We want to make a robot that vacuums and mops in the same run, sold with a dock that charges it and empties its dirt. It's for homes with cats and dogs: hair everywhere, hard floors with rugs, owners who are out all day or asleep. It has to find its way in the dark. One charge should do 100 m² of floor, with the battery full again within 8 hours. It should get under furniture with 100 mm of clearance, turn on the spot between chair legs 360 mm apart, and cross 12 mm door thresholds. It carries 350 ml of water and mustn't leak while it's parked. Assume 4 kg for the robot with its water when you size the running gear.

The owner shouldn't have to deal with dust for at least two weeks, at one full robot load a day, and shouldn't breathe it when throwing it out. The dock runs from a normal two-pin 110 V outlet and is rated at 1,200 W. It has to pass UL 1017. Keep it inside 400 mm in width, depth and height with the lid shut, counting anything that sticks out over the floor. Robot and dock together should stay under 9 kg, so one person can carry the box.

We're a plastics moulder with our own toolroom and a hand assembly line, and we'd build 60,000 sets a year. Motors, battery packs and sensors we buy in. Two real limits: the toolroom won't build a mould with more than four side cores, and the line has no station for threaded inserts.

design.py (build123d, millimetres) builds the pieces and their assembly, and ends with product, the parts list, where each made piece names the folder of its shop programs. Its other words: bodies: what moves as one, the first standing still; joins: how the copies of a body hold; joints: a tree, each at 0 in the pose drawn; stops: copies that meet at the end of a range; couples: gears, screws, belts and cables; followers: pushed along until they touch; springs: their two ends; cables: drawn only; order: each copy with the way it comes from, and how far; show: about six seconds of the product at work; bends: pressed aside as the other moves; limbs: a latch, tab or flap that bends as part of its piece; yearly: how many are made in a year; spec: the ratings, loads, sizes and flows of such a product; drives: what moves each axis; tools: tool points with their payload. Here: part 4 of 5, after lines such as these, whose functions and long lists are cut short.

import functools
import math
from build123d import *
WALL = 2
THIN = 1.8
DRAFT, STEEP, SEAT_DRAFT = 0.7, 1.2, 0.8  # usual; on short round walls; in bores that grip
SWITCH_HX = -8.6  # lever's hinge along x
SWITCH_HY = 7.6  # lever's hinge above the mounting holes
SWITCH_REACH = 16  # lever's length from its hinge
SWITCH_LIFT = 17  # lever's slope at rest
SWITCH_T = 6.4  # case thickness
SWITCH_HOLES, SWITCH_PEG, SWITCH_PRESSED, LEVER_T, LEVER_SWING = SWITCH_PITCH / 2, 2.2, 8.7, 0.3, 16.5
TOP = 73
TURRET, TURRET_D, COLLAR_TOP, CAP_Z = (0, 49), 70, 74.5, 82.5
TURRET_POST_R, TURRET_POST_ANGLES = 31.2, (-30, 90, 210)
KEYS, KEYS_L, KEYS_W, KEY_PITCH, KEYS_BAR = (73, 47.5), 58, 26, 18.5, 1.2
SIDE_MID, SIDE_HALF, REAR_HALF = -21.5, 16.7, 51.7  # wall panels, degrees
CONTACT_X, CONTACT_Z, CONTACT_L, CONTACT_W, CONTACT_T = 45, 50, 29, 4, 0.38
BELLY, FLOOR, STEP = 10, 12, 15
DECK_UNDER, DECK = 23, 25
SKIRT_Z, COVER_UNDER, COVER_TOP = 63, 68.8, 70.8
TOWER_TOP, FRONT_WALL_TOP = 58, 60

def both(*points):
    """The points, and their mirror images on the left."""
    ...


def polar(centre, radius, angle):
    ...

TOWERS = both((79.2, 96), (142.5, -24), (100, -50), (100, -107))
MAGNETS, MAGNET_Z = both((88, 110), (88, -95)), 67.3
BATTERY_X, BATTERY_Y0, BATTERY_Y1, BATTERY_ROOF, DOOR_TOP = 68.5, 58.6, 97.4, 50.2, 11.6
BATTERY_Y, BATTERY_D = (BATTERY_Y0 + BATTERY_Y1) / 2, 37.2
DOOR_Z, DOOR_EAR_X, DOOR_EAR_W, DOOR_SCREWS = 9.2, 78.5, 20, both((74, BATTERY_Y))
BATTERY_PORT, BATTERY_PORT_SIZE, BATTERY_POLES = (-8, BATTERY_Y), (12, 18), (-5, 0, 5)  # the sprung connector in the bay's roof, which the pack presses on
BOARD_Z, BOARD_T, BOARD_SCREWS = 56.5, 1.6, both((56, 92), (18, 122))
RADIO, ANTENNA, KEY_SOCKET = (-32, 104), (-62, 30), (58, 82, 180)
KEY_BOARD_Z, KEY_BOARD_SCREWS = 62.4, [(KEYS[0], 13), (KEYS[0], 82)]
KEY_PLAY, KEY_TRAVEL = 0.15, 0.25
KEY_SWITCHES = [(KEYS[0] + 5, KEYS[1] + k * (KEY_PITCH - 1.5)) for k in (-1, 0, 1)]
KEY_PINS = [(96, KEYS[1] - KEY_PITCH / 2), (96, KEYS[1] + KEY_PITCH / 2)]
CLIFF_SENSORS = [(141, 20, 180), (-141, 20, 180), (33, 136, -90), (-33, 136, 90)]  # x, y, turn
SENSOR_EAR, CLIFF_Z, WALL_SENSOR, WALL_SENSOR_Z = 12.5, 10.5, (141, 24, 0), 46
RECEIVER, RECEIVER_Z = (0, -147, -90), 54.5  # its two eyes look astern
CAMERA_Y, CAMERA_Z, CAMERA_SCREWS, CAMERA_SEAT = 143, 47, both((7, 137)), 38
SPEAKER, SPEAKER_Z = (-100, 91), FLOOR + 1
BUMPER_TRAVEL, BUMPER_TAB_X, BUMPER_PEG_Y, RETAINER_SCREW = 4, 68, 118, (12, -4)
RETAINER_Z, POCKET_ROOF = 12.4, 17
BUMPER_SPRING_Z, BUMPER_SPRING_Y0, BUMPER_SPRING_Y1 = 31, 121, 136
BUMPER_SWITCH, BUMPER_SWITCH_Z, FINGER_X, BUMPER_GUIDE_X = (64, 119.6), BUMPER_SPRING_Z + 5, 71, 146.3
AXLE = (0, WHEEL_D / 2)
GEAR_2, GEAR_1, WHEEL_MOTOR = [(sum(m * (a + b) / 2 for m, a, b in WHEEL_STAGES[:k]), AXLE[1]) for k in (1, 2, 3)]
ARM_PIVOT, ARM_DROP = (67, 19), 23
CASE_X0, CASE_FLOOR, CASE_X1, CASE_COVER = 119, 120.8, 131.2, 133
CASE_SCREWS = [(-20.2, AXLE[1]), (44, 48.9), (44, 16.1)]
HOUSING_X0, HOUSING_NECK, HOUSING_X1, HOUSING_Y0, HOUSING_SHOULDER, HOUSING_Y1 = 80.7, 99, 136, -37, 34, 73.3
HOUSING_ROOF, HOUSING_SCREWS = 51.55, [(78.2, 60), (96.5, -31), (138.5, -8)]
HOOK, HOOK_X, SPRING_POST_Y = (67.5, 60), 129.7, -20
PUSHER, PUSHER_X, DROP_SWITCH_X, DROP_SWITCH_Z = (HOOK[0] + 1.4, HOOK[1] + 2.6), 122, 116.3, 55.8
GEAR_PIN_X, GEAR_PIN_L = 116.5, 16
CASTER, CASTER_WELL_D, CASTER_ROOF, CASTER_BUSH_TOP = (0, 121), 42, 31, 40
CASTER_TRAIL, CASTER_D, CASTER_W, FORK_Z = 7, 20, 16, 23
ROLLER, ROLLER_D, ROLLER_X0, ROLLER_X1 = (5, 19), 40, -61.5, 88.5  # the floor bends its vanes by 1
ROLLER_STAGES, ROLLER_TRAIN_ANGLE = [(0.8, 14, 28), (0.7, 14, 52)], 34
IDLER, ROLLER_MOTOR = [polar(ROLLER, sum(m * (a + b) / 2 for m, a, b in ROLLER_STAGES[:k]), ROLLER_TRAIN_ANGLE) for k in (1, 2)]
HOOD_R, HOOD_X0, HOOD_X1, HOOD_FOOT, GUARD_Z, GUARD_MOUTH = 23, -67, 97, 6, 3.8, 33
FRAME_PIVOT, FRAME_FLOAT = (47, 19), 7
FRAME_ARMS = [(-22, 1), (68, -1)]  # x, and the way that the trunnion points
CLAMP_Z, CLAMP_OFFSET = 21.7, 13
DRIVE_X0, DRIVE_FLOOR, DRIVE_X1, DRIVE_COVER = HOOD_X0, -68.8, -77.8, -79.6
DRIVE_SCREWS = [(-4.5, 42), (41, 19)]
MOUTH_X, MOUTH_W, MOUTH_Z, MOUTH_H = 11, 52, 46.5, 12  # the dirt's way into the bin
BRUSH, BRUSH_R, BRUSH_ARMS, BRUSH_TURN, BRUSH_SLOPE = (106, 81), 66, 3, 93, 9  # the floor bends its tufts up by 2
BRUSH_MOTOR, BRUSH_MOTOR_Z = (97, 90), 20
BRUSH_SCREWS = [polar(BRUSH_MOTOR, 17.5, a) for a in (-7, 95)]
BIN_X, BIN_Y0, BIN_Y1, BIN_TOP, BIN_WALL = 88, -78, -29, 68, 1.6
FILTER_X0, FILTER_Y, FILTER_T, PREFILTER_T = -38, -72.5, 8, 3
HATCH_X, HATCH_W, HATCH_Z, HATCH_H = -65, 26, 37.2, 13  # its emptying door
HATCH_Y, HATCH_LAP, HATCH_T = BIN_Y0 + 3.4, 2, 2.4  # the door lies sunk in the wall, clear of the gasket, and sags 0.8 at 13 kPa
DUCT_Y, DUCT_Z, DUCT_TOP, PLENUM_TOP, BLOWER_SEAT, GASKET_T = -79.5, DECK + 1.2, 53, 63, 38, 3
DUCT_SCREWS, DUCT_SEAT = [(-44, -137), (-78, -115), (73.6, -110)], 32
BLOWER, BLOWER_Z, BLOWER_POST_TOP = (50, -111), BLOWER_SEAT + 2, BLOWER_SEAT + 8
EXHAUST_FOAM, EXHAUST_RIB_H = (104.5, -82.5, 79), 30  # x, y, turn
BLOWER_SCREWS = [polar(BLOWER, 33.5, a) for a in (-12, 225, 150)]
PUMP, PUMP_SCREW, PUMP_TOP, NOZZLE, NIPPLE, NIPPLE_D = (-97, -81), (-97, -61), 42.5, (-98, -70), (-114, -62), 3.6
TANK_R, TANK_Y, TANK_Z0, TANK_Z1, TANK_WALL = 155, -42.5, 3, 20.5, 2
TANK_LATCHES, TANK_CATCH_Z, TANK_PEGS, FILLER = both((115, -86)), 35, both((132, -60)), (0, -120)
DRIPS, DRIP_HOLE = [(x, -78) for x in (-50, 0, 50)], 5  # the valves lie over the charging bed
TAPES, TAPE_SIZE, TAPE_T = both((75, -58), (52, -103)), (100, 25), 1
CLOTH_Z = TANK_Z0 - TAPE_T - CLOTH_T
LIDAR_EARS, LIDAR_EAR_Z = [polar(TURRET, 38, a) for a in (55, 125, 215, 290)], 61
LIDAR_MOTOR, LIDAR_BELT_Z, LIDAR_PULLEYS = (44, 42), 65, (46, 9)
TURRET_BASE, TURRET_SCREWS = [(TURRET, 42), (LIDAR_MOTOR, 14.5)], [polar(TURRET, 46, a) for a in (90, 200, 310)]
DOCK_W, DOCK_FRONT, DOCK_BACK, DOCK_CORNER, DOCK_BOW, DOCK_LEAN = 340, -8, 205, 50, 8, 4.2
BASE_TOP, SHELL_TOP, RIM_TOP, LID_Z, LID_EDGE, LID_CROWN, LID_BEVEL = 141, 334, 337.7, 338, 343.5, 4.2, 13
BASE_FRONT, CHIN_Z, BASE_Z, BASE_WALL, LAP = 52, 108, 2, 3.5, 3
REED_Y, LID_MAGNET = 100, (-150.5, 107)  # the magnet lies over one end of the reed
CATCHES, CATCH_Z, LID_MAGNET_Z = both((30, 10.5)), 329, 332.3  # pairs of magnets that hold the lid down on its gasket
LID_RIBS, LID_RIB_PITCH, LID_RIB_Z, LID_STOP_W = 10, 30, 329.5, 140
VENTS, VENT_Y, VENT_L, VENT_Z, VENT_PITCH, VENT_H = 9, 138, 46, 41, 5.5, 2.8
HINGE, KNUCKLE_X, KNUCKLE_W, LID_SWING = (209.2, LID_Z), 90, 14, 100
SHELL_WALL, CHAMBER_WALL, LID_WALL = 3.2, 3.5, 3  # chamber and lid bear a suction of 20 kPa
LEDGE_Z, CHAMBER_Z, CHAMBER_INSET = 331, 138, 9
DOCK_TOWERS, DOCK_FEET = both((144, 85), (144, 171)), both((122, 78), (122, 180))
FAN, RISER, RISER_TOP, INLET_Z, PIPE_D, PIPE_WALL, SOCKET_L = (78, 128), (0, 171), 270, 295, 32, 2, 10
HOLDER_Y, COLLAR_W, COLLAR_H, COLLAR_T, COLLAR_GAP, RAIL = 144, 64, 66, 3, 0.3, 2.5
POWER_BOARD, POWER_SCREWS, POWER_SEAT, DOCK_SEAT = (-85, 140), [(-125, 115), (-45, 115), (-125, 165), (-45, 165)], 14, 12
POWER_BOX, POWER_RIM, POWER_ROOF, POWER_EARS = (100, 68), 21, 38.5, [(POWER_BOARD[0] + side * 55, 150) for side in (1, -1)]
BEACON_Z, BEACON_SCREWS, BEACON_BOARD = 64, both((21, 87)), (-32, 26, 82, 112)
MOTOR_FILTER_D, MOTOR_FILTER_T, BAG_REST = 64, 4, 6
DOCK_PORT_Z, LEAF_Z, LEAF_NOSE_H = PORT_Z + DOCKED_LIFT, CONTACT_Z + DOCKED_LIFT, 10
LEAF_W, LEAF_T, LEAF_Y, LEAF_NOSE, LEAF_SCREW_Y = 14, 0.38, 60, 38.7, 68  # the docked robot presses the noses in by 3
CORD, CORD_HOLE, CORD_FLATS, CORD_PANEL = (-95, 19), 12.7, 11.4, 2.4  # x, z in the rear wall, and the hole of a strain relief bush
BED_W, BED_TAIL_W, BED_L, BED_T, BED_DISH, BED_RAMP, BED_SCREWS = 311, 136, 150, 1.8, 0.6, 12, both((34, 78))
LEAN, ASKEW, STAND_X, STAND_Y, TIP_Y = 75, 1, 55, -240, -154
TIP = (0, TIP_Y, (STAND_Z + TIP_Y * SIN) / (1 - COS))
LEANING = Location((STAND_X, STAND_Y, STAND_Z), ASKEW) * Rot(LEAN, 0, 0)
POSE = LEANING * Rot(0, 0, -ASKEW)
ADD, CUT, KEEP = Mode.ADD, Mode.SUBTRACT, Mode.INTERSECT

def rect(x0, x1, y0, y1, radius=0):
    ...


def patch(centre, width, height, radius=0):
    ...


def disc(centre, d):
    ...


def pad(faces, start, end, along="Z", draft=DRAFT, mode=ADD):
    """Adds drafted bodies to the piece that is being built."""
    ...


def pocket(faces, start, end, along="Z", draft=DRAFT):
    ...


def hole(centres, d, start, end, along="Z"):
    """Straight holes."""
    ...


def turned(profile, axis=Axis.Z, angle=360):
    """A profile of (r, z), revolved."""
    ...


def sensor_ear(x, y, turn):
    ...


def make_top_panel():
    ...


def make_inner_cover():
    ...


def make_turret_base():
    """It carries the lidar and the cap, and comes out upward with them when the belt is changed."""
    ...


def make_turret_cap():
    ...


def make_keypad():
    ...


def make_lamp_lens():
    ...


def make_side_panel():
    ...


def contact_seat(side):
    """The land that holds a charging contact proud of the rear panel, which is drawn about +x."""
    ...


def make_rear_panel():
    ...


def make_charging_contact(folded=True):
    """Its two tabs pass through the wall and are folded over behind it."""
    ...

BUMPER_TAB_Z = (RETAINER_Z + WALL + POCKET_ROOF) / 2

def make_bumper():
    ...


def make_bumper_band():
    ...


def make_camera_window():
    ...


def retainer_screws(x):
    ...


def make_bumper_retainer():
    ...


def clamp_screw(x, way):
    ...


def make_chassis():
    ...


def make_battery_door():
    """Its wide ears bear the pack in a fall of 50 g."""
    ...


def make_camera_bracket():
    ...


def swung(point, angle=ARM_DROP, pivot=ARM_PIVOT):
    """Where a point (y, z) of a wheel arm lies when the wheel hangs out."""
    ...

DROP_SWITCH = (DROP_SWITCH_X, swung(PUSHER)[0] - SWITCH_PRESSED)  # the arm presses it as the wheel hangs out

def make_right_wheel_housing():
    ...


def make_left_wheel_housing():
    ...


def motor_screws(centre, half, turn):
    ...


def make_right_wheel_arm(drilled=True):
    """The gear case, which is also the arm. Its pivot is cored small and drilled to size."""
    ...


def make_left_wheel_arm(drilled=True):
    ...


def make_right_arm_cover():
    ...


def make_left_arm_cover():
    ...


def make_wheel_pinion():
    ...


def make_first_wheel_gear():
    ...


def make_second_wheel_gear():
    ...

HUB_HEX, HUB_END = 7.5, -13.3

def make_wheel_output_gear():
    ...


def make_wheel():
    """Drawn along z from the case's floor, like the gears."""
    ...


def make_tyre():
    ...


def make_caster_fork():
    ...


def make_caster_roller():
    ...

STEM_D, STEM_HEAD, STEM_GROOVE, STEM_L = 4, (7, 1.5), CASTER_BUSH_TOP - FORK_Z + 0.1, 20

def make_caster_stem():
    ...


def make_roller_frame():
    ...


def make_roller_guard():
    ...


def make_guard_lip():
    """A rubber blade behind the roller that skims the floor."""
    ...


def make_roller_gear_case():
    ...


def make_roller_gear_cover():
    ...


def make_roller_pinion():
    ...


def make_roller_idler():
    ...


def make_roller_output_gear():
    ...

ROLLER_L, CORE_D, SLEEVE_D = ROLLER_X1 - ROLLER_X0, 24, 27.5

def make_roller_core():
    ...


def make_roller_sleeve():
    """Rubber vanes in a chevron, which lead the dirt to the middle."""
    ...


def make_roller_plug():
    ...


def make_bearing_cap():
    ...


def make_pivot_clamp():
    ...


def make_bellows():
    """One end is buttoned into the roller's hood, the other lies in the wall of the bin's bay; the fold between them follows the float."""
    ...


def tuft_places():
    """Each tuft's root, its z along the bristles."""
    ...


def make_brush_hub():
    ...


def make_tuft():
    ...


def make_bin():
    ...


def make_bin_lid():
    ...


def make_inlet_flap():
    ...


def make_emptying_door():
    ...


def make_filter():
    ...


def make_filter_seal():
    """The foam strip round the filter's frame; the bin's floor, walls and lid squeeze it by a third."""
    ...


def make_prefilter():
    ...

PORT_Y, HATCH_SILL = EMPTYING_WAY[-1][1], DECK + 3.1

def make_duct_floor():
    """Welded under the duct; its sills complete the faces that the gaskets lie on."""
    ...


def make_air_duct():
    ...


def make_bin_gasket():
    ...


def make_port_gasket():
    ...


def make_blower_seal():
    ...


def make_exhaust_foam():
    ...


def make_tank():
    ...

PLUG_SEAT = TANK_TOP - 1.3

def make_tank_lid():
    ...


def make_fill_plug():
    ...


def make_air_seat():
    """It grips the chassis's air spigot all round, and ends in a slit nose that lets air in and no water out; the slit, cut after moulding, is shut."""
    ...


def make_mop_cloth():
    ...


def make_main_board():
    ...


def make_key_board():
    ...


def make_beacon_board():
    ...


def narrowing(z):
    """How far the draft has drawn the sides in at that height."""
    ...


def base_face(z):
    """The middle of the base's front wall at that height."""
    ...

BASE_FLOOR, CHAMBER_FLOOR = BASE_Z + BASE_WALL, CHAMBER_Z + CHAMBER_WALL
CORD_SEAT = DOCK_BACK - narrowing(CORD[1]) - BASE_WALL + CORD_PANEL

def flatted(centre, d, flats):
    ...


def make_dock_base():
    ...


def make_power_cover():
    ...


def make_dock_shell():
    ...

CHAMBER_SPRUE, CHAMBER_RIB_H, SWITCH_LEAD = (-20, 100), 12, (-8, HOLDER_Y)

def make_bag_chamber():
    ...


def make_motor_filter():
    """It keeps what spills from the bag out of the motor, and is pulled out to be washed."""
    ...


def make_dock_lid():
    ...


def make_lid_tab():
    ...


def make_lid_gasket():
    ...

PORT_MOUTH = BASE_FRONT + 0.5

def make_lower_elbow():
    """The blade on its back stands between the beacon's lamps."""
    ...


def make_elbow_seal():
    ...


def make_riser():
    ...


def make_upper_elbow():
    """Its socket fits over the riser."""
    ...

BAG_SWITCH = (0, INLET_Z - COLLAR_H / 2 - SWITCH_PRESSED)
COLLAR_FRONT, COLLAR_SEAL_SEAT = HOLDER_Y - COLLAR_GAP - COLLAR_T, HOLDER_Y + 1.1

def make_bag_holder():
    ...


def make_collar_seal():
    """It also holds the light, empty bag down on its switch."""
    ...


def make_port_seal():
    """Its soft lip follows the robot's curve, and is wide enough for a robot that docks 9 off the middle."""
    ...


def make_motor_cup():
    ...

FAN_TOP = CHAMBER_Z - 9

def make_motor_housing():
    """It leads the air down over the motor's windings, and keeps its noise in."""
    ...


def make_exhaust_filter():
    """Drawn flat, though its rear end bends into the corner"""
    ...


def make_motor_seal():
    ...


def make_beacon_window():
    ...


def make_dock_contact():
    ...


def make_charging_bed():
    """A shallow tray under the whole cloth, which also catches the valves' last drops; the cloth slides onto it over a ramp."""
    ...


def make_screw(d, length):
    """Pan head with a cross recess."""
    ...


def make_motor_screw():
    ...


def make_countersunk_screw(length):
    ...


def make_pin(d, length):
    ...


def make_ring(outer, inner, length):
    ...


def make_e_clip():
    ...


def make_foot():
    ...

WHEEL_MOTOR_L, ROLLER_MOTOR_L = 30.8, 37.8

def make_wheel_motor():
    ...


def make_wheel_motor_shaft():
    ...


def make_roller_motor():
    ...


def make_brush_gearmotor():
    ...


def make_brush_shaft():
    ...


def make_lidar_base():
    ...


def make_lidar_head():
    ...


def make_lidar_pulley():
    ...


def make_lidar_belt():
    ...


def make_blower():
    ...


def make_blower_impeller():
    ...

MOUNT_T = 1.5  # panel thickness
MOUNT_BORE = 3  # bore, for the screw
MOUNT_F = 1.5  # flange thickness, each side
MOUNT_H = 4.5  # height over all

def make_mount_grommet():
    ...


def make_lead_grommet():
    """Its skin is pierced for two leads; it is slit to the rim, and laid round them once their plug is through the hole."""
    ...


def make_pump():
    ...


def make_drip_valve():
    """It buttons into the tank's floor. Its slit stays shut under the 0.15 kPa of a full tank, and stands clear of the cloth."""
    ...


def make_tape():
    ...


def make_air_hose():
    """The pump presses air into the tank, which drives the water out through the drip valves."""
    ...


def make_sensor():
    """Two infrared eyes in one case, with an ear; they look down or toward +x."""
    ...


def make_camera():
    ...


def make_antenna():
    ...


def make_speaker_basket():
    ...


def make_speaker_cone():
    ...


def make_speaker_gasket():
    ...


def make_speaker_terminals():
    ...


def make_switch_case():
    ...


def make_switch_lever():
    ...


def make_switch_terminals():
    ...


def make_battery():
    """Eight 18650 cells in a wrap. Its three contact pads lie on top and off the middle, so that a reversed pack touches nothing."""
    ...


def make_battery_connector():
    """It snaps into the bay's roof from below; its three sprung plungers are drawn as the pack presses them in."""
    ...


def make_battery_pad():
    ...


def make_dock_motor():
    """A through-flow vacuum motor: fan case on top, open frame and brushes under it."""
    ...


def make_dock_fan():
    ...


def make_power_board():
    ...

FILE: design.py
def make_bag():
    z0, z1, back = CHAMBER_FLOOR + BAG_REST, LID_RIB_Z - 1, HOLDER_Y - 9
    with BuildPart() as bag:
        pad(rect(-148, 148, back - 107, back, 30), z0, z1, draft=0)
        pad(disc((0, INLET_Z), 42), back, COLLAR_FRONT, "Y", 0)
        pad(patch((0, INLET_Z), COLLAR_W, COLLAR_H, 3), COLLAR_FRONT, COLLAR_FRONT + COLLAR_T, "Y")
        pocket(rect(-147, 147, back - 106, back - 1, 29), z0 + 1, z1 - 1, draft=0)
        hole([(0, INLET_Z)], 29, back - 2, HOLDER_Y, "Y")
        pad(disc((0, INLET_Z), 34), back - 1.2, back - 2, "Y", 0)  # the flap that shuts the hole, hung from above
        pad(patch((0, INLET_Z + 18), 16, 5), back - 0.5, back - 2, "Y", 0)
    return bag.part


def make_reed_switch():
    with BuildPart() as reed:
        pad(patch((0, 0), 4, 16, 1), 0, 3)
    return reed.part


def make_cord_grip():
    r, neck = CORD_HOLE / 2, CORD_PANEL + 0.1
    with BuildPart() as grip:
        add(turned([(0, -9.9), (r - 0.9, -9.9), (r + 0.5, -neck), (r - 0.1, -neck), (r - 0.1, 0), (0, 0)]))
        pad(patch((0, 0), 20, CORD_FLATS - 0.2), -10, 0, draft=0, mode=KEEP)
        pad(flatted((0, 0), 15.7, 13.8), 0, 6.6, draft=0)
        pocket(patch((0, 0), PLUG_CW, PLUG_CD, 1.9), -10, 7, draft=0)
    return grip.part


PLUG_PITCH = 12.7  # from blade to blade
PLUG_BLADE = 6.35  # width of the live blade
PLUG_NEUTRAL = 7.94  # width of the neutral blade
PLUG_THICK = 1.52  # blade thickness
PLUG_LONG = 16.7  # length of the blades
PLUG_PIN = 0.0  # earth pin's diameter (0 = no earth)
PLUG_PIN_Y = 0.0  # earth pin below the blades
PLUG_PIN_LONG = 0.0  # length of the earth pin
PLUG_W = 23  # body's width
PLUG_D = 14  # body's depth
PLUG_OFF = 0.0  # body's middle below the blades
PLUG_BODY = 20  # length of the body
PLUG_RELIEF = 15  # length of the ribbed bend relief
PLUG_CW = 7.8  # cord's width
PLUG_CD = 3.9  # cord's thickness


def make_plug_body():
    with BuildPart() as body:
        with BuildSketch():
            with Locations((0, -PLUG_OFF)):
                RectangleRounded(PLUG_W, PLUG_D, min(PLUG_W, PLUG_D) * 0.3)
        extrude(amount=5)
        with BuildSketch(Plane.XY.offset(5)):
            with Locations((0, -PLUG_OFF)):
                RectangleRounded(PLUG_W, PLUG_D, min(PLUG_W, PLUG_D) * 0.3)
        with BuildSketch(Plane.XY.offset(PLUG_BODY)):
            with Locations((0, -PLUG_OFF)):
                RectangleRounded(PLUG_CW + 7, PLUG_CD + 5, (PLUG_CD + 5) * 0.4)
        loft()  # the grip narrows towards the cord
        for k in range(5):
            with BuildSketch(Plane.XY.offset(PLUG_BODY + (k + 0.4) * PLUG_RELIEF / 5)):
                with Locations((0, -PLUG_OFF)):
                    RectangleRounded(PLUG_CW + 5 - 0.6 * k, PLUG_CD + 4 - 0.5 * k, (PLUG_CD + 4 - 0.5 * k) * 0.45)
            extrude(amount=PLUG_RELIEF / 5 * 0.6)  # ribs of the bend relief
        for wide, high in ((2, PLUG_BODY + PLUG_RELIEF), (0, PLUG_BODY + PLUG_RELIEF + 40)):
            with BuildSketch(Plane.XY.offset(PLUG_BODY - 1)):
                with Locations((0, -PLUG_OFF)):
                    RectangleRounded(PLUG_CW + wide, PLUG_CD + wide, (PLUG_CD + wide) * 0.49)
            extrude(amount=high - PLUG_BODY + 1)
    return body.part


def make_plug_contacts():
    with BuildPart() as contacts:
        for x, wide in ((-PLUG_PITCH / 2, PLUG_NEUTRAL), (PLUG_PITCH / 2, PLUG_BLADE)):
            with BuildSketch(Plane.YZ.offset(x)):
                with Locations((0, -PLUG_LONG / 2)):
                    Rectangle(wide, PLUG_LONG)
                with Locations((0, -11.7)):
                    Circle(1.6, mode=Mode.SUBTRACT)
            extrude(amount=PLUG_THICK / 2, both=True)
        tips = contacts.faces().group_by(Axis.Z)[0].edges()
        chamfer(tips, 0.5)
        if PLUG_PIN:
            with Locations((0, -PLUG_PIN_Y, -PLUG_PIN_LONG / 2)):
                Cylinder(PLUG_PIN / 2, PLUG_PIN_LONG)
            fillet(contacts.faces().sort_by(Axis.Z)[0].edges(), PLUG_PIN * 0.4)  # round nose
    return contacts.part


# ================================================================ places
def about_x(pivot, angle):
    return Pos(0, *pivot) * Rot(angle, 0, 0) * Pos(0, -pivot[0], -pivot[1])


SIDES = (1, -1)  # right, left
DROPPED = POSE * about_x(ARM_PIVOT, ARM_DROP)
FLIP = Rot(180, 0, 0)
TRAIN = (0, *polar((0, 0), 1, ROLLER_TRAIN_ANGLE))
CASE_WALL, CASE_DEPTH = CASE_FLOOR - CASE_X0, CASE_COVER - CASE_FLOOR


def on(point, z, turn=0):
    """A place in the robot, its z up."""
    return POSE * Location((*point, z), turn)


def under(point, z):
    return on(point, z) * FLIP


def facing(origin, way, x_dir=(1, 0, 0)):
    return Plane(origin, x_dir=x_dir, z_dir=way).location


def in_arm(side, point, z=0):
    """A place in a wheel's gear case, its z outward from the case's floor."""
    return DROPPED * facing((side * (CASE_FLOOR + z), *point), (side, 0, 0), (0, 1, 0))


def in_drive(point, z=0):
    """A place in the roller's gear case."""
    return POSE * facing((DRIVE_FLOOR - z, *point), (-1, 0, 0), TRAIN)


def in_roller(z=0, x_dir=TRAIN):
    return POSE * facing((ROLLER_X0 + z, *ROLLER), (1, 0, 0), x_dir)


def on_bin_wall(x, y, z, lean):
    """A flap's place on a drafted wall of the bin."""
    return POSE * Location((x, y, BIN_TOP), (90 + lean * DRAFT, 0, 0)) * Pos(0, z - BIN_TOP)


def on_duct(y, lean):
    """A gasket's place on a drafted end of the air duct."""
    return POSE * Location((0, y, DUCT_Z), (90 + lean * DRAFT, 0, 0)) * Pos(0, -DUCT_Z)


def switch_place(side, point, z):
    """A switch lies with its lever's tip outward, so the left one is turned over."""
    return on((side * point[0], point[1]), z + SWITCH_T / 2) * Rot(0, 90 - 90 * side, 0) * Pos(0, 0, -SWITCH_T / 2)


def wheel_spring_ends(side):
    post, hook = Vector(side * HOOK_X, SPRING_POST_Y, HOOK[1]), Vector(side * HOOK_X, *swung(HOOK))
    way = (hook - post).normalized()
    return post + way * 2.15, hook - way * 3.9


WHEEL_SPRING_L = (wheel_spring_ends(1)[1] - wheel_spring_ends(1)[0]).length
WHEEL_SPRING, BUMPER_SPRING = (6, 0.8), (6, 0.4)  # outside, wire


def make_wheel_spring():
    return make_ring(WHEEL_SPRING[0], WHEEL_SPRING[0] - 2 * WHEEL_SPRING[1], WHEEL_SPRING_L)


def make_bumper_spring():
    return make_ring(BUMPER_SPRING[0], BUMPER_SPRING[0] - 2 * BUMPER_SPRING[1], BUMPER_SPRING_Y1 - BUMPER_SPRING_Y0)


BRUSH_PLACE = on(BRUSH, 0, BRUSH_TURN)
CASTER_AXLE = (CASTER[1] - CASTER_TRAIL, CASTER_D / 2)
SWITCH_SEATS = [(side, point, z) for point, z in ((BUMPER_SWITCH, BUMPER_SWITCH_Z), (DROP_SWITCH, DROP_SWITCH_Z)) for side in SIDES]
SWITCH_PLACES = [switch_place(*seat) for seat in SWITCH_SEATS] + [facing((BAG_SWITCH[0], HOLDER_Y, BAG_SWITCH[1]), (0, -1, 0))]
SWITCH_SCREWS = [on((side * (x - SWITCH_HOLES), y), z + SWITCH_T) for side, (x, y), z in SWITCH_SEATS] + [SWITCH_PLACES[-1] * Pos(-SWITCH_HOLES, 0, SWITCH_T)]
LEVER_DIP = SWITCH_LIFT - math.degrees(math.asin((SWITCH_PRESSED - LEVER_T / 2 - SWITCH_HY) / SWITCH_REACH))
PRESSED = Location((SWITCH_HX, SWITCH_HY, 0), -LEVER_DIP) * Pos(-SWITCH_HX, -SWITCH_HY)
PLUG = (10, 290, PLUG_D / 2)
PLUG_PLACE = facing(PLUG, (-1, 0, 0), (0, 1, 0))

if __name__ == "__main__":
    screw, short_screw, small_screw, motor_screw = make_screw(2.9, 9.5), make_screw(2.9, 6.5), make_screw(2.2, 6.5), make_motor_screw()
    flush_screw, magnet, sensor = make_countersunk_screw(8), make_pin(6, 3), make_sensor()
    each = lambda places, piece: [place * piece for place in places]
    assembly = Compound(children=[
        Pos() * make_dock_base(),  # Dock base-1

        Pos() * make_dock_shell(),  # Dock shell-1
        Pos() * make_bag_chamber(),  # Bag chamber-1
        Pos() * make_dock_lid(),  # Dock lid-1
        Pos() * make_lid_tab(),  # Lid tab-1
        Pos(0, 0, LEDGE_Z) * make_lid_gasket(),  # Lid gasket-1
        *each([facing((side * KNUCKLE_X - 11, *HINGE), (1, 0, 0), (0, 1, 0)) for side in SIDES], make_pin(3, 22)),  # Hinge pin
        Pos(*LID_MAGNET, LID_MAGNET_Z) * make_pin(10, 3),  # Lid magnet-1
        *each([Pos(*point, z) for z in (LID_MAGNET_Z, CATCH_Z) for point in CATCHES], magnet),  # Catch magnet
        Pos(*SWITCH_LEAD, CHAMBER_Z) * make_lead_grommet(),  # Lead grommet-1
        Pos(6.3 - DOCK_W / 2, REED_Y, LEDGE_Z - CHAMBER_WALL - 3) * make_reed_switch(),  # Reed switch-1
        Pos(*RISER, DOCK_PORT_Z) * make_lower_elbow(),  # Lower elbow-1
        Pos(*RISER, CHAMBER_FLOOR - GASKET_T) * make_elbow_seal(),  # Elbow seal-1
        Pos(*RISER) * make_riser(),  # Riser-1
        Pos(*RISER, INLET_Z) * make_upper_elbow(),  # Upper elbow-1
        facing((0, PORT_MOUTH, DOCK_PORT_Z), (0, -1, 0)) * make_port_seal(),  # Port seal-1
        Pos() * make_bag_holder(),  # Bag holder-1
        facing((0, COLLAR_SEAL_SEAT, INLET_Z), (0, -1, 0)) * make_collar_seal(),  # Collar seal-1
        Pos() * make_bag(),  # Bag-1
        Pos(*FAN, BASE_FLOOR) * make_motor_cup(),  # Motor cup-1
        Pos(*FAN) * make_dock_motor(),  # Dock motor-1
        Pos(*FAN) * make_dock_fan(),  # Dock fan-1
        Pos(*FAN, FAN_TOP) * make_motor_seal(),  # Motor seal-1
        Pos(*FAN, BASE_FLOOR) * make_motor_housing(),  # Motor housing-1
        *each([facing((side * (DOCK_W / 2 - narrowing(VENT_Z) - BASE_WALL), VENT_Y - 1, VENT_Z), (-side, 0, narrowing(LID_Z - 1)), (0, 1, 0)) for side in SIDES], make_exhaust_filter()),  # Exhaust filter
        Pos(*FAN, CHAMBER_FLOOR + BAG_REST - MOTOR_FILTER_T) * make_motor_filter(),  # Motor filter-1
        Pos() * make_power_board(),  # Power board-1
        Pos() * make_power_cover(),  # Power cover-1
        *each([Pos(*point, POWER_RIM + 3) for point in POWER_EARS], screw),  # Power cover screw
        Pos(0, 0, BEACON_Z) * make_beacon_board(),  # Beacon board-1
        Location((0, base_face(BEACON_Z + 4) + 0.15, BEACON_Z + 4), (DRAFT - 90, 0, 0)) * make_beacon_window(),  # Beacon window-1
        *each([Pos(side * CONTACT_X, 0) for side in SIDES], make_dock_contact()),  # Dock contact
        Pos() * make_charging_bed(),  # Charging bed-1
        *each([Pos(*point) * FLIP for point in BED_SCREWS], flush_screw),  # Bed screw
        *each([Pos(*point, BASE_Z) for point in DOCK_FEET], make_foot()),  # Foot
        facing((CORD[0], CORD_SEAT, CORD[1]), (0, 1, 0)) * make_cord_grip(),  # Cord grip-1
        PLUG_PLACE * make_plug_body(),  # Plug-1
        PLUG_PLACE * make_plug_contacts(),  # Plug blades-1
        *each([Pos(*point, CHAMBER_FLOOR) for point in DOCK_TOWERS], screw),  # Chamber screw
        *each([Pos(*point, POWER_SEAT + BOARD_T) for point in POWER_SCREWS], screw),  # Power board screw
        *each([Pos(side * CONTACT_X, LEAF_SCREW_Y, DOCK_SEAT + LEAF_T) for side in SIDES], short_screw),  # Contact screw
        *each([Pos(*point, BEACON_Z + BOARD_T) for point in BEACON_SCREWS], small_screw),  # Beacon screw

        POSE * make_chassis(),  # Chassis-1
        POSE * make_inner_cover(),  # Inner cover-1
        POSE * make_top_panel(),  # Top panel-1
        *each([under(point, TOWER_TOP - WALL) for point in TOWERS], screw),  # Cover screw
        *each([on(point, MAGNET_Z) for point in MAGNETS], magnet),  # Panel magnet
        *each([on(point, MAGNET_Z - 3.1) for point in MAGNETS], magnet),  # Cover magnet
        *each([on((0, 0), 0, turn) for turn in (SIDE_MID, 180 - SIDE_MID)], make_side_panel()),  # Side panel
        on((0, 0), 0, -90) * make_rear_panel(),  # Rear panel-1
        *each([on((0, 0), 0, -90) * contact_seat(side) for side in SIDES], make_charging_contact()),  # Charging contact
        POSE * make_keypad(),  # Keypad-1
        POSE * make_lamp_lens(),  # Lamp lens-1
        on((0, 0), KEY_BOARD_Z) * make_key_board(),  # Key board-1
        *each([under(point, KEY_BOARD_Z) for point in KEY_BOARD_SCREWS], small_screw),  # Key board screw
        on((0, 0), BOARD_Z) * make_main_board(),  # Main board-1
        *each([on(point, BOARD_Z + BOARD_T) for point in BOARD_SCREWS], small_screw),  # Main board screw
        POSE * make_turret_base(),  # Turret base-1
        *each([on(point, COVER_TOP) for point in TURRET_SCREWS], flush_screw),  # Turret screw
        on(TURRET, 0) * make_turret_cap(),  # Turret cap-1
        *each([under(polar(TURRET, TURRET_POST_R, a), COLLAR_TOP - THIN) for a in TURRET_POST_ANGLES], small_screw),  # Cap screw
        on(TURRET, 0) * make_lidar_base(),  # Lidar base-1
        on(TURRET, 0) * make_lidar_head(),  # Lidar head-1
        on(LIDAR_MOTOR, 0) * make_lidar_pulley(),  # Lidar pulley-1
        on((0, 0), LIDAR_BELT_Z) * make_lidar_belt(),  # Lidar belt-1
        *each([under(point, LIDAR_EAR_Z - 2) for point in LIDAR_EARS], small_screw),  # Lidar screw
        POSE * make_bumper(),  # Bumper-1
        POSE * make_bumper_band(),  # Bumper band-1
        POSE * make_camera_window(),  # Camera window-1
        *each([on((side * BUMPER_TAB_X, 0), 0) for side in SIDES], make_bumper_retainer()),  # Bumper retainer
        *each([under(point, RETAINER_Z) for side in SIDES for point in retainer_screws(side * BUMPER_TAB_X)], make_screw(2.9, 13)),  # Retainer screw
        *each([POSE * facing((side * BUMPER_TAB_X, BUMPER_SPRING_Y0, BUMPER_SPRING_Z), (0, 1, 0)) for side in SIDES], make_bumper_spring()),  # Bumper spring
        *each(SWITCH_PLACES, make_switch_case()),  # Switch
        *each(SWITCH_PLACES, make_switch_terminals()),  # Switch terminals
        *each(SWITCH_PLACES[:2] + [place * PRESSED for place in SWITCH_PLACES[2:]], make_switch_lever()),  # Switch lever
        *each(SWITCH_SCREWS, make_screw(2.2, 13)),  # Switch screw
        POSE * make_camera_bracket(),  # Camera bracket-1
        POSE * make_camera(),  # Camera-1
        on(ANTENNA, COVER_UNDER - 0.4) * make_antenna(),  # Antenna-1
        *each([on(point, CAMERA_SEAT + WALL) for point in CAMERA_SCREWS], small_screw),  # Camera screw
        *each([on((x, y), CLIFF_Z, turn) for x, y, turn in CLIFF_SENSORS], sensor),  # Cliff sensor
        on(WALL_SENSOR[:2], WALL_SENSOR_Z, WALL_SENSOR[2]) * sensor,  # Wall sensor-1
        on(RECEIVER[:2], RECEIVER_Z, RECEIVER[2]) * sensor,  # Dock receiver-1
        *each([on(sensor_ear(*place), CLIFF_Z + 10) for place in CLIFF_SENSORS] + [under(sensor_ear(*WALL_SENSOR), WALL_SENSOR_Z + 8), on(sensor_ear(*RECEIVER), RECEIVER_Z + 10)], small_screw),  # Sensor screw
        under(SPEAKER, SPEAKER_Z) * make_speaker_basket(),  # Speaker basket-1
        under(SPEAKER, SPEAKER_Z) * make_speaker_cone(),  # Speaker cone-1
        under(SPEAKER, SPEAKER_Z) * make_speaker_gasket(),  # Speaker gasket-1
        under(SPEAKER, SPEAKER_Z) * make_speaker_terminals(),  # Speaker terminals-1
        POSE * make_battery(),  # Battery-1
        on(BATTERY_PORT, 0) * make_battery_connector(),  # Battery connector-1
        *each([on(point, BATTERY_ROOF - 2) for point in both((44, BATTERY_Y))], make_battery_pad()),  # Battery pad
        POSE * make_battery_door(),  # Battery door-1
        *each([under(point, DOOR_Z) for point in DOOR_SCREWS], flush_screw),  # Door screw

        POSE * make_right_wheel_housing(),  # Right wheel housing-1
        POSE * make_left_wheel_housing(),  # Left wheel housing-1
        *each([under(point, STEP - WALL) for point in both(*HOUSING_SCREWS)], screw),  # Housing screw
        DROPPED * make_right_wheel_arm(),  # Right wheel arm-1
        DROPPED * make_left_wheel_arm(),  # Left wheel arm-1
        DROPPED * make_right_arm_cover(),  # Right arm cover-1
        DROPPED * make_left_arm_cover(),  # Left arm cover-1
        *each([in_arm(side, point, CASE_DEPTH) for side in SIDES for point in CASE_SCREWS], flush_screw),  # Arm screw
        *each([in_arm(side, ARM_PIVOT, HOUSING_X0 + 0.15 - CASE_FLOOR) for side in SIDES], make_pin(4, 55)),  # Arm pin
        *each([POSE * facing(post, hook - post) for post, hook in map(wheel_spring_ends, SIDES)], make_wheel_spring()),  # Wheel spring
        *each([in_arm(side, WHEEL_MOTOR, -CASE_WALL) * Rot(0, 0, 90 - 90 * side) for side in SIDES], make_wheel_motor()),  # Wheel motor
        *each([in_arm(side, WHEEL_MOTOR, -CASE_WALL) for side in SIDES], make_wheel_motor_shaft()),  # Wheel motor shaft
        *each([in_arm(side, point) for side in SIDES for point in motor_screws(WHEEL_MOTOR, 8.5, 0)], motor_screw),  # Wheel motor screw
        *each([in_arm(side, WHEEL_MOTOR) for side in SIDES], make_wheel_pinion()),  # Wheel pinion
        *each([in_arm(side, GEAR_1) for side in SIDES], make_first_wheel_gear()),  # First wheel gear
        *each([in_arm(side, GEAR_2) for side in SIDES], make_second_wheel_gear()),  # Second wheel gear
        *each([in_arm(side, AXLE) for side in SIDES], make_wheel_output_gear()),  # Wheel output gear
        *each([in_arm(side, point, GEAR_PIN_X - CASE_FLOOR) for side in SIDES for point in (GEAR_1, GEAR_2)], make_pin(2, GEAR_PIN_L)),  # Gear pin
        *each([in_arm(side, AXLE, -CASE_WALL - 5) for side in SIDES], make_ring(19, 13.1, 5)),  # Wheel bearing outer
        *each([in_arm(side, AXLE, -CASE_WALL - 5) for side in SIDES], make_ring(12.9, 10, 5)),  # Wheel bearing inner
        *each([in_arm(side, AXLE) for side in SIDES], make_wheel()),  # Wheel
        *each([in_arm(side, AXLE) for side in SIDES], make_tyre()),  # Tyre
        *each([in_arm(side, AXLE, HUB_END - 0.2 - WALL) * FLIP for side in SIDES], screw),  # Wheel screw

        on(CASTER, 0) * make_caster_fork(),  # Caster fork-1
        on(CASTER, FORK_Z) * make_caster_stem(),  # Caster stem-1
        on(CASTER, FORK_Z + STEM_GROOVE + 0.02) * make_e_clip(),  # Caster clip-1
        POSE * facing((0, *CASTER_AXLE), (1, 0, 0), (0, 1, 0)) * make_caster_roller(),  # Caster roller-1
        POSE * facing((-11, *CASTER_AXLE), (1, 0, 0), (0, 1, 0)) * make_pin(2.5, 22),  # Caster pin-1

        POSE * make_roller_frame(),  # Roller frame-1
        POSE * make_roller_guard(),  # Roller guard-1
        on((ROLLER_X0, ROLLER[0] - 20.5), GUARD_Z) * make_guard_lip(),  # Guard lip-1
        *each([on(clamp_screw(x, way), CLAMP_Z, 90 - 90 * way) for x, way in FRAME_ARMS], make_pivot_clamp()),  # Pivot clamp
        *each([on(clamp_screw(*arm), CLAMP_Z + WALL) for arm in FRAME_ARMS], screw),  # Clamp screw
        POSE * make_roller_gear_case(),  # Roller gear case-1
        POSE * make_roller_gear_cover(),  # Roller gear cover-1
        *each([in_drive(point, DRIVE_FLOOR - DRIVE_COVER) for point in DRIVE_SCREWS], make_countersunk_screw(19)),  # Gear case screw
        in_drive(ROLLER_MOTOR, -THIN) * make_roller_motor(),  # Roller motor-1
        in_drive(ROLLER_MOTOR, -THIN - ROLLER_MOTOR_L) * make_pin(2.3, ROLLER_MOTOR_L + 12),  # Roller motor shaft-1
        *each([in_drive(point) for point in motor_screws(ROLLER_MOTOR, 8, ROLLER_TRAIN_ANGLE)], motor_screw),  # Roller motor screw
        in_drive(ROLLER_MOTOR) * make_roller_pinion(),  # Roller pinion-1
        in_drive(IDLER) * make_roller_idler(),  # Roller idler-1
        in_drive(IDLER, -THIN) * make_pin(2, 12),  # Idler pin-1
        in_drive(ROLLER) * make_roller_output_gear(),  # Roller output gear-1
        in_drive(ROLLER, -5) * make_ring(21, 15.1, 5),  # Drive bearing outer-1
        in_drive(ROLLER, -5) * make_ring(14.9, 12, 5),  # Drive bearing inner-1
        in_roller() * make_roller_core(),  # Roller core-1
        in_roller() * make_roller_sleeve(),  # Roller sleeve-1
        in_roller() * make_roller_plug(),  # Roller plug-1
        in_roller(ROLLER_L - 7.4) * make_pin(3, 12),  # Roller pin-1
        in_roller(ROLLER_L + 1.6) * make_ring(7, 4.5, 3),  # End bearing outer-1
        in_roller(ROLLER_L + 1.6) * make_ring(4.3, 3, 3),  # End bearing inner-1
        in_roller(0, (0, 1, 0)) * make_bearing_cap(),  # Bearing cap-1
        POSE * make_bellows(),  # Bellows-1

        on(BRUSH, 0) * make_brush_gearmotor(),  # Brush gearmotor-1
        BRUSH_PLACE * make_brush_shaft(),  # Brush shaft-1
        on(BRUSH, 13.1) * make_ring(11, 6.1, 1.3),  # Felt washer-1
        BRUSH_PLACE * make_brush_hub(),  # Brush hub-1
        *each([BRUSH_PLACE * place for place in tuft_places()], make_tuft()),  # Tuft
        *each([on(point, BRUSH_MOTOR_Z + WALL) for point in BRUSH_SCREWS], screw),  # Brush drive screw

        POSE * make_bin(),  # Bin-1
        POSE * make_bin_lid(),  # Bin lid-1
        on_bin_wall(MOUTH_X, BIN_Y1 - BIN_WALL, MOUTH_Z, -1) * make_inlet_flap(),  # Inlet flap-1
        POSE * facing((HATCH_X, HATCH_Y, HATCH_Z), (0, -1, 0)) * make_emptying_door(),  # Emptying door-1
        POSE * make_filter(),  # Filter-1
        POSE * make_filter_seal(),  # Filter seal-1
        POSE * facing((0, FILTER_Y + FILTER_T + PREFILTER_T, 0), (0, -1, 0)) * make_prefilter(),  # Prefilter-1
        POSE * make_air_duct(),  # Air duct-1
        *each([on(point, DUCT_SEAT + WALL) for point in DUCT_SCREWS], screw),  # Duct screw
        POSE * make_duct_floor(),  # Duct floor-1
        on_duct(DUCT_Y, 1) * Pos(0, 0, -GASKET_T) * make_bin_gasket(),  # Bin gasket-1
        on_duct(PORT_Y, -1) * make_port_gasket(),  # Port gasket-1
        on(BLOWER, BLOWER_SEAT) * make_blower_seal(),  # Blower seal-1
        on(BLOWER, 0) * make_blower(),  # Blower-1
        on(BLOWER, 0) * make_blower_impeller(),  # Blower impeller-1
        *each([on(point, BLOWER_POST_TOP + MOUNT_F + MOUNT_T) for point in BLOWER_SCREWS], make_mount_grommet()),  # Grommet
        *each([on(point, BLOWER_POST_TOP) for point in BLOWER_SCREWS], make_ring(MOUNT_BORE, 2.3, MOUNT_H)),  # Grommet sleeve
        *each([on(point, BLOWER_POST_TOP + MOUNT_H) for point in BLOWER_SCREWS], make_screw(2.2, 9.5)),  # Blower screw
        on(EXHAUST_FOAM[:2], DECK + EXHAUST_RIB_H / 2, EXHAUST_FOAM[2]) * Rot(90, 0, 0) * Pos(0, 0, -2.5) * make_exhaust_foam(),  # Exhaust foam-1
        on(PUMP, 0) * make_pump(),  # Pump-1
        on(PUMP_SCREW, DUCT_SEAT + WALL) * small_screw,  # Pump screw-1
        POSE * make_air_hose(),  # Air hose-1
        POSE * make_tank(),  # Tank-1
        POSE * make_tank_lid(),  # Tank lid-1
        on(FILLER, PLUG_SEAT) * make_fill_plug(),  # Fill plug-1
        on(NIPPLE, PLUG_SEAT) * make_air_seat(),  # Air seat-1
        *each([on(point, TANK_Z0) for point in DRIPS], make_drip_valve()),  # Drip valve
        *each([on(point, TANK_Z0 - TAPE_T) for point in TAPES], make_tape()),  # Cloth tape
        on((0, 0), CLOTH_Z) * make_mop_cloth(),  # Mop cloth-1
    ])


# ================================================================ product
def at(x, y, z):
    return [round(v, 3) for v in (POSE * Pos(x, y, z)).position]


def way(x, y, z):
    return [round(v, 5) for v in (POSE * Pos(x, y, z)).position - POSE.position]


def copies(name, *numbers):
    """copies("Pin", 3) is Pin-1 to Pin-3; copies("Pin", 4, 6) is Pin-4 to Pin-6."""
    first, last = numbers if len(numbers) == 2 else (1, *numbers)
    return [f"{name}-{k}" for k in range(first, last + 1)]


def numbered(k, *names):
    return [f"{name}-{k}" for name in names]


ABOVE, BELOW, RIGHT, LEFT, AHEAD, BEHIND = way(0, 0, 1), way(0, 0, -1), way(1, 0, 0), way(-1, 0, 0), way(0, 1, 0), way(0, -1, 0)
SKY, GROUND, BACK, FRONT = [0, 0, 1], [0, 0, -1], [0, 1, 0], [0, -1, 0]
HANDS = [(1, 1, "right", "Right"), (2, -1, "left", "Left")]  # copy, side, names
GRAPHITE, BLACK, WHITE, GUNMETAL, SMOKED = "#38393b plastic", "#202022 plastic", "#ecebe4 plastic", "#5a5a5c paint", "#0c0c0e plastic"


def made(material, finish, *names, **more):
    return {name: {"folder": name.lower().replace(" ", "_"), "material": material, "finish": finish, **more} for name in names}


def standard(size, *names):
    return {name: {"bought": size} for name in names}


def bought(text, material, finish, grams, *names, **more):
    return {name: {"bought": text, "material": material, "finish": finish, "grams": g, **more}
            for name, g in zip(names, grams if isinstance(grams, tuple) else [grams] * len(names))}


def unit(text, *parts):
    return {name: {"bought": text, "material": material, "finish": finish, "grams": grams} for name, material, finish, grams in parts}


def tapping(length):
    return [{"male": True, "d": 2.2, "pitch": -0.99, "from": [0, 0, -1.1], "to": [0, 0, -length]}]


def motor_threads(half):
    return [{"male": False, "d": 2.5, "pitch": 0.45, "from": [0, y, 0], "to": [0, y, -3]} for y in (half, -half)]


PIECES = {
    **made("ABS V0", BLACK, "Dock base", "Motor housing", "Bag chamber", "Power cover"),
    **made("ABS", GUNMETAL, "Dock shell", "Lid tab"),
    **made("ABS", GRAPHITE, "Dock lid", "Top panel", "Turret cap"),
    **made("ABS", BLACK, "Chassis", "Inner cover", "Side panel", "Rear panel", "Keypad", "Bumper", "Bumper retainer", "Camera bracket", "Battery door",
           "Turret base", "Right wheel housing", "Left wheel housing",
           "Right wheel arm", "Left wheel arm", "Wheel", "Roller frame", "Roller guard", "Roller gear case", "Roller gear cover", "Roller core", "Roller plug",
           "Air duct", "Duct floor", "Bin lid", "Tank", "Tank lid", "Bag holder", "Charging bed", "Riser", "Upper elbow"),
    **made("ABS", "clear", "Bin"),
    **made("PP", BLACK, "Lower elbow"),
    **made("PC", SMOKED, "Bumper band", "Lamp lens", "Beacon window"),  # dyed to pass infrared
    **made("PC", "clear", "Camera window"),
    **made("acetal (POM)", WHITE, "Wheel pinion", "Second wheel gear", "Roller pinion", "Roller output gear"),
    **made("acetal (POM)", BLACK, "Caster fork", "Pivot clamp", "Bearing cap", "Right arm cover", "Left arm cover"),
    **made("PA6", WHITE, "First wheel gear", "Wheel output gear", "Roller idler", "Caster roller"),
    **made("PA6", BLACK, "Brush hub"),
    **made("TPE", "black rubber", "Tyre"),
    **made("TPE", "grey rubber", "Roller sleeve"),
    **made("silicone", "grey rubber", "Bellows", "Inlet flap", "Emptying door", "Fill plug", "Air seat", "Port seal"),
    **made("rubber EPDM", "black rubber", "Motor cup", "Motor seal", "Guard lip"),
    **made("foam", "black foam", "Lid gasket", "Battery pad", "Bin gasket", "Port gasket", "Blower seal", "Elbow seal", "Collar seal"),  # skinned, soft
    **made("foam", "black foam", "Prefilter", "Exhaust foam", "Exhaust filter", "Motor filter"),  # open-celled
    **made("fabric", "grey fabric", "Mop cloth"),
    **made("brass C260", "nickel", "Charging contact", set=True),
    **made("phosphor bronze", "nickel", "Dock contact", flexible=True),
    **made("cold-heading steel C10C", "zinc steel", "Caster stem"),
    **made("spring steel", "spring steel", "Wheel spring", "Bumper spring"),
    **made("FR4", "green", "Main board", "Key board", "Beacon board"),
    **standard("TAPPING 2.9x9.5", "Chamber screw", "Cover screw", "Power board screw", "Housing screw", "Wheel screw", "Clamp screw", "Brush drive screw",
               "Duct screw", "Power cover screw"),
    **standard("TAPPING 2.9x6.5", "Contact screw"), **standard("TAPPING 2.9x13", "Retainer screw"),
    **standard("TAPPING 2.2x6.5", "Beacon screw", "Key board screw", "Main board screw", "Cap screw", "Lidar screw", "Camera screw", "Sensor screw",
               "Pump screw"),
    **standard("TAPPING 2.2x9.5", "Blower screw"), **standard("TAPPING 2.2x13", "Switch screw"),
    **standard("ISO7045 M2.5x4", "Wheel motor screw", "Roller motor screw"),  # set with thread locker
    **standard("ISO2338 2x16", "Gear pin"), **standard("ISO2338 2x12", "Idler pin"),
    **{name: {"bought": f"grooved pin ISO 8745 {size}", "material": "steel", "finish": "zinc steel", "grams": grams}
       for name, size, grams in (("Hinge pin", "3 x 22", 1.2), ("Arm pin", "4 x 55", 5.4), ("Caster pin", "2.5 x 22", 0.8), ("Roller pin", "3 x 12", 0.7))},
    **standard("BEARING 6800", "Wheel bearing outer", "Wheel bearing inner"),
    **standard("BEARING 6801", "Drive bearing outer", "Drive bearing inner"),
    **standard("BEARING 683", "End bearing outer", "End bearing inner"),
    **standard("MAGNET 6x3", "Catch magnet", "Panel magnet", "Cover magnet"), **standard("MAGNET 10x3", "Lid magnet"),
    **standard("FOOT 12x2", "Foot"), **standard("DIN6799 3.2", "Caster clip"),
    **bought("countersunk thread-forming screw 2.2 x 8", "steel", "zinc steel", 0.2, "Door screw", "Arm screw", "Bed screw", "Turret screw",
             threads=tapping(8)),
    **bought("countersunk thread-forming screw 2.2 x 19", "steel", "zinc steel", 0.5, "Gear case screw", threads=tapping(19)),
    **bought("DC motor 370, 12 V 4 W, with Hall encoder and knurled shaft", "steel", "zinc steel", (50, 1.8), "Wheel motor", "Wheel motor shaft"),
    **bought("DC motor 385, 12 V 12 W, 9500 rpm, with knurled shaft", "steel", "zinc steel", (74, 1.6), "Roller motor", "Roller motor shaft"),
    **bought("gear motor 12 V 1 W, 45:1, hexagon shaft", "steel", "zinc steel", (58, 3), "Brush gearmotor", "Brush shaft"),
    **bought("lidar unit 5 V 2 W, 360 degrees, with motor and belt", "ABS", BLACK, (105, 55, 2), "Lidar base", "Lidar head", "Lidar pulley"),
    **bought("round belt 1.5", "rubber NBR", "black rubber", 0.4, "Lidar belt"),
    **bought("brushless blower motor 14.4 V 40 W, 13 kPa, with driver", "PA6-GF30", BLACK, (125, 15), "Blower", "Blower impeller"),
    **bought("vacuum motor 110 V 1200 W with thermal cut-out", "steel", "zinc steel", (1150, 130), "Dock motor", "Dock fan"),
    **bought("lithium-ion pack 14.4 V 4.1 Ah, 4S2P 18650, with protection, thermistor and contact pads", "steel", "#2a62b0 plastic", 385, "Battery"),
    **bought("snap-in sprung battery connector, 3 poles, 10 A, with leads and Micro-Fit plug", "PA6", BLACK, 3, "Battery connector"),
    **bought("power supply board 110 V to 20 V 1.2 A, with fuse and 16 A motor relay", "FR4", "green", 95, "Power board"),
    **bought("air pump 5 V 0.5 W", "ABS", WHITE, 18, "Pump"),
    **bought("silicone slit valve for a 5 mm hole, opens at 1 kPa", "silicone", "grey rubber", 0.1, "Drip valve"),
    **bought("low-profile hook-and-loop tape 25 x 100, both halves", "fabric", "black fabric", 1.2, "Cloth tape"),
    **bought("silicone hose 3 x 5", "silicone", "clear", 0.8, "Air hose"),
    **bought("infrared sensor module 3.3 V", "ABS", BLACK, 3, "Cliff sensor", "Wall sensor"),
    **bought("twin infrared receiver module 38 kHz, 3.3 V", "ABS", BLACK, 3, "Dock receiver"),
    **bought("flexible antenna 2.4 GHz, self-adhesive", "PET", BLACK, 0.2, "Antenna"),
    **bought("camera module 3.3 V", "FR4", BLACK, 3, "Camera"),
    **unit("small loudspeaker 20 x 4, 8 ohm, 0.5 W", ("Speaker basket", "zinc steel", "zinc steel", 2.4),
           ("Speaker cone", "paper or polyester film", "black", 0.08),
           ("Speaker gasket", "grey board", "grey", 0.04), ("Speaker terminals", "epoxy board with solder pads", "green", 0.01)),
    **unit("subminiature microswitch with long-travel lever, 20 x 10, 2.5 mm overtravel, 5 A, solder", ("Switch", "pbt", "black plastic", 1.3),
           ("Switch lever", "stainless steel 301", "stainless steel", 0.15), ("Switch terminals", "brass", "silver-plated", 0.28)),
    **bought("reed switch 30 V 0.1 A", "ABS", BLACK, 0.5, "Reed switch"),
    **unit("pleated HEPA filter with foam edge seal", ("Filter", "paper", WHITE, 18), ("Filter seal", "foam", "black foam", 0.5)),
    **bought("dust bag 6 L with card collar and self-closing flap", "fabric", "grey fabric", 45, "Bag"),
    **bought("nylon bristle tuft", "PA6", BLACK, 0.3, "Tuft"),
    **bought("rubber grommet for a 5 mm hole, 5 x 3, 1.5 mm panel", "rubber", "black rubber", 0.19, "Grommet"),
    **bought("slit rubber grommet 8 x 5 for two leads", "rubber", "black rubber", 0.5, "Lead grommet"),
    **bought("brass spacer 2.3 x 3 x 4.5", "brass C360", "brass", 0.1, "Grommet sleeve"),
    **bought("felt washer 6 x 11", "felt", "grey felt", 0.1, "Felt washer"),
    **bought("strain relief bushing, hole 12.7 x 11.4, flat cord 7.8 x 3.9", "PA6", BLACK, 2, "Cord grip"),
    **unit("NEMA mains plug 1-15P, 1.8 m cord SPT-2 16/2, 13 A", ("Plug", "pvc", "black", 8), ("Plug blades", "brass", "brass", 3.5)),
}
PIECES["Speaker cone"]["flexible"] = True
PIECES["Wheel motor"]["threads"], PIECES["Roller motor"]["threads"] = motor_threads(8.5), motor_threads(8)

SPEAKER_PARTS, SWITCH_PARTS = ("Speaker basket", "Speaker cone", "Speaker gasket", "Speaker terminals"), ("Switch", "Switch terminals", "Switch lever")

ROBOT = (numbered(1, "Chassis", "Inner cover", "Top panel", "Rear panel", "Keypad", "Lamp lens", "Key board", "Main board", "Turret base", "Turret cap",
                  "Lidar base", "Lidar belt", "Camera bracket", "Camera", "Antenna", "Wall sensor", "Dock receiver", *SPEAKER_PARTS, "Battery", "Battery connector",
                  "Battery door", "Right wheel housing", "Left wheel housing", "Bellows", "Brush gearmotor", "Felt washer", "Bin", "Bin lid", "Inlet flap",
                  "Emptying door", "Filter", "Filter seal", "Prefilter", "Air duct", "Duct floor", "Bin gasket", "Port gasket", "Blower seal", "Blower", "Exhaust foam",
                  "Pump", "Pump screw", "Air hose", "Tank", "Tank lid", "Fill plug", "Air seat", "Mop cloth")
         + [copy for count, names in ((2, ("Side panel", "Charging contact", "Key board screw", "Bumper retainer", "Bumper spring", "Camera screw",
                                           "Door screw", "Battery pad", "Arm pin", "Wheel spring", "Pivot clamp", "Clamp screw", "Brush drive screw")),
                                      (3, ("Cap screw", "Turret screw", "Duct screw", "Grommet", "Grommet sleeve", "Blower screw", "Drip valve")),
                                      (4, ("Panel magnet", "Cover magnet", "Main board screw", "Lidar screw", "Retainer screw", "Switch", "Switch terminals",
                                           "Switch screw", "Cliff sensor", "Cloth tape")),
                                      (6, ("Sensor screw", "Housing screw")), (8, ("Cover screw",))) for name in names for copy in copies(name, count)])
BODIES = {
    "dock": ["Dock base-1"],
    "lid": numbered(1, "Dock lid", "Lid tab", "Lid magnet") + copies("Catch magnet", 2),
    "dock fan": ["Dock fan-1"], "bag": ["Bag-1"],
    "robot": ROBOT,
    "bumper": numbered(1, "Bumper", "Bumper band", "Camera window"),
    "lidar head": ["Lidar head-1"], "lidar motor": ["Lidar pulley-1"], "impeller": ["Blower impeller-1"],
    "side brush": numbered(1, "Brush shaft", "Brush hub") + copies("Tuft", BRUSH_ARMS),
    "caster": numbered(1, "Caster fork", "Caster stem", "Caster clip", "Caster pin"), "caster roller": ["Caster roller-1"],
    "roller frame": numbered(1, "Roller frame", "Roller guard", "Guard lip", "Roller gear case", "Roller gear cover", "Roller motor", "Idler pin",
                             "Drive bearing outer", "End bearing outer", "Bearing cap")
    + copies("Gear case screw", 2) + copies("Roller motor screw", 2),
    "roller": numbered(1, "Roller output gear", "Drive bearing inner", "Roller core", "Roller sleeve", "Roller plug", "Roller pin", "End bearing inner"),
    "roller idler": ["Roller idler-1"], "roller motor": numbered(1, "Roller motor shaft", "Roller pinion"),
}


def hinge(name, base, point, axis, moves=None, **more):
    return {"name": name, "type": "hinge", "on": base, "moves": moves or name, "at": at(*point), "axis": axis, **more}


def meshing(follows, drive, stage, follower, driver):
    return {"follows": follows, "drive": drive, "ratio": -stage[2] / stage[1], "between": [follower, driver]}


LANE, BAG_LIFT = 420, 200
JOINTS = [
    # shut, the lid is held by the four catch magnets with 11 N; open, it leans on its stop
    {"name": "lid", "type": "hinge", "on": "dock", "moves": "lid", "at": [0, *HINGE], "axis": [-1, 0, 0], "range": [0, LID_SWING]},
    {"name": "bag", "type": "slide", "comes_out": True, "on": "dock", "moves": "bag", "at": [0, HOLDER_Y, INLET_Z], "axis": SKY, "range": [0, BAG_LIFT],
     "holds_by": "hand", "after": {"lid": LID_SWING}},
    {"name": "dock fan", "type": "hinge", "on": "dock", "moves": "dock fan", "at": [*FAN, FAN_TOP - 40], "axis": SKY},
    {"name": "robot", "type": "turn-slide", "loose": True, "on": "dock", "moves": "robot", "at": list((LEANING * Pos(TIP)).position), "axis": FRONT,
     "about": list(LEANING.x_axis.direction), "range": {"slide": [0, LANE], "turn": [-LEAN, 0]},
     "after": {"robot.slide": LANE}},
    # a knock at one corner also bends the bumper, and turns it by 0.4 degrees in its guides
    {"name": "bumper", "type": "slide", "on": "robot", "moves": "bumper", "at": at(0, BUMPER_PEG_Y, BUMPER_TAB_Z), "axis": BEHIND, "range": [0, BUMPER_TRAVEL]},
    hinge("lidar", "robot", (*TURRET, LIDAR_BELT_Z), ABOVE, "lidar head"),
    hinge("lidar motor", "robot", (*LIDAR_MOTOR, LIDAR_EAR_Z), ABOVE),
    hinge("blower", "robot", (*BLOWER, BLOWER_Z + 18), ABOVE, "impeller"),
    hinge("side brush", "robot", (*BRUSH, BRUSH_MOTOR_Z), ABOVE, after={"right arm": ARM_DROP}),
    hinge("caster", "robot", (*CASTER, CASTER_ROOF), ABOVE),
    hinge("caster roller", "caster", (0, *CASTER_AXLE), LEFT),
    hinge("roller frame", "robot", (0, *FRAME_PIVOT), LEFT, range=[0, FRAME_FLOAT], holds_by="load"),
    hinge("roller", "roller frame", (0, *ROLLER), RIGHT),
    hinge("roller idler", "roller frame", (DRIVE_FLOOR, *IDLER), RIGHT),
    hinge("roller motor", "roller frame", (DRIVE_FLOOR, *ROLLER_MOTOR), RIGHT),
]
STOPS = [{"joint": "lid", "at": 0, "between": ["Dock lid-1", "Lid gasket-1"]}, {"joint": "lid", "at": LID_SWING, "between": ["Dock lid-1", "Dock shell-1"]},
         {"joint": "bag", "at": 0, "between": ["Bag-1", "Bag holder-1"]},
         {"joint": "bumper", "at": 0, "between": ["Bumper-1", "Bumper retainer-1"]},
         {"joint": "bumper", "at": BUMPER_TRAVEL, "between": ["Bumper-1", "Chassis-1"]},
         {"joint": "roller frame", "at": 0, "between": ["Roller frame-1", "Chassis-1"]},
         {"joint": "roller frame", "at": FRAME_FLOAT, "between": ["Roller frame-1", "Inner cover-1"]}]
COUPLES = [meshing("roller idler", "roller", ROLLER_STAGES[0], "Roller idler-1", "Roller output gear-1"),
           meshing("roller motor", "roller idler", ROLLER_STAGES[1], "Roller pinion-1", "Roller idler-1"),
           {"follows": "lidar motor", "drive": "lidar", "between": ["Lidar pulley-1", "Lidar head-1"], "belt": "Lidar belt-1"}]
DRIVES = [{"joint": "roller", "by": ["Roller motor-1", "Roller motor shaft-1"], "rated": 0.05, "peak": 0.15, "speed": 6900},
          {"joint": "side brush", "by": ["Brush gearmotor-1", "Brush shaft-1"], "rated": 0.03, "peak": 0.1, "speed": 1080},
          {"joint": "lidar", "by": ["Lidar base-1", "Lidar pulley-1"], "rated": 0.004, "peak": 0.012, "speed": 1800},
          {"joint": "blower", "by": ["Blower-1", "Blower impeller-1"], "rated": 0.006, "peak": 0.01, "speed": 360000},
          {"joint": "dock fan", "by": ["Dock motor-1", "Dock fan-1"], "rated": 0.25, "peak": 0.6, "speed": 180000}]
KEY_DIP = round(math.degrees((KEY_PLAY + KEY_TRAVEL) / (KEY_PINS[0][0] - 2.6 - KEY_SWITCHES[0][0])), 1)
LIMBS = [{"name": f"{name} key", "of": "Keypad-1", "box": [[KEYS[0] - 1, y - KEY_PITCH / 2, KEY_BOARD_Z], [KEY_PINS[0][0] - 2.6, y + KEY_PITCH / 2, TOP + 1]],
          "at": at(KEY_PINS[0][0] - 2.6, y, COVER_UNDER - 1), "axis": BEHIND, "range": [0, KEY_DIP]}
         for name, y in zip(("start", "charge", "wireless"), (KEYS[1] + k * KEY_PITCH for k in (-1, 0, 1)))]
SPRINGS, FOLLOWERS = [], []
BENDS = [["Bellows-1", "Roller frame-1"]]  # its front groove is buttoned into the frame, which carries that end along
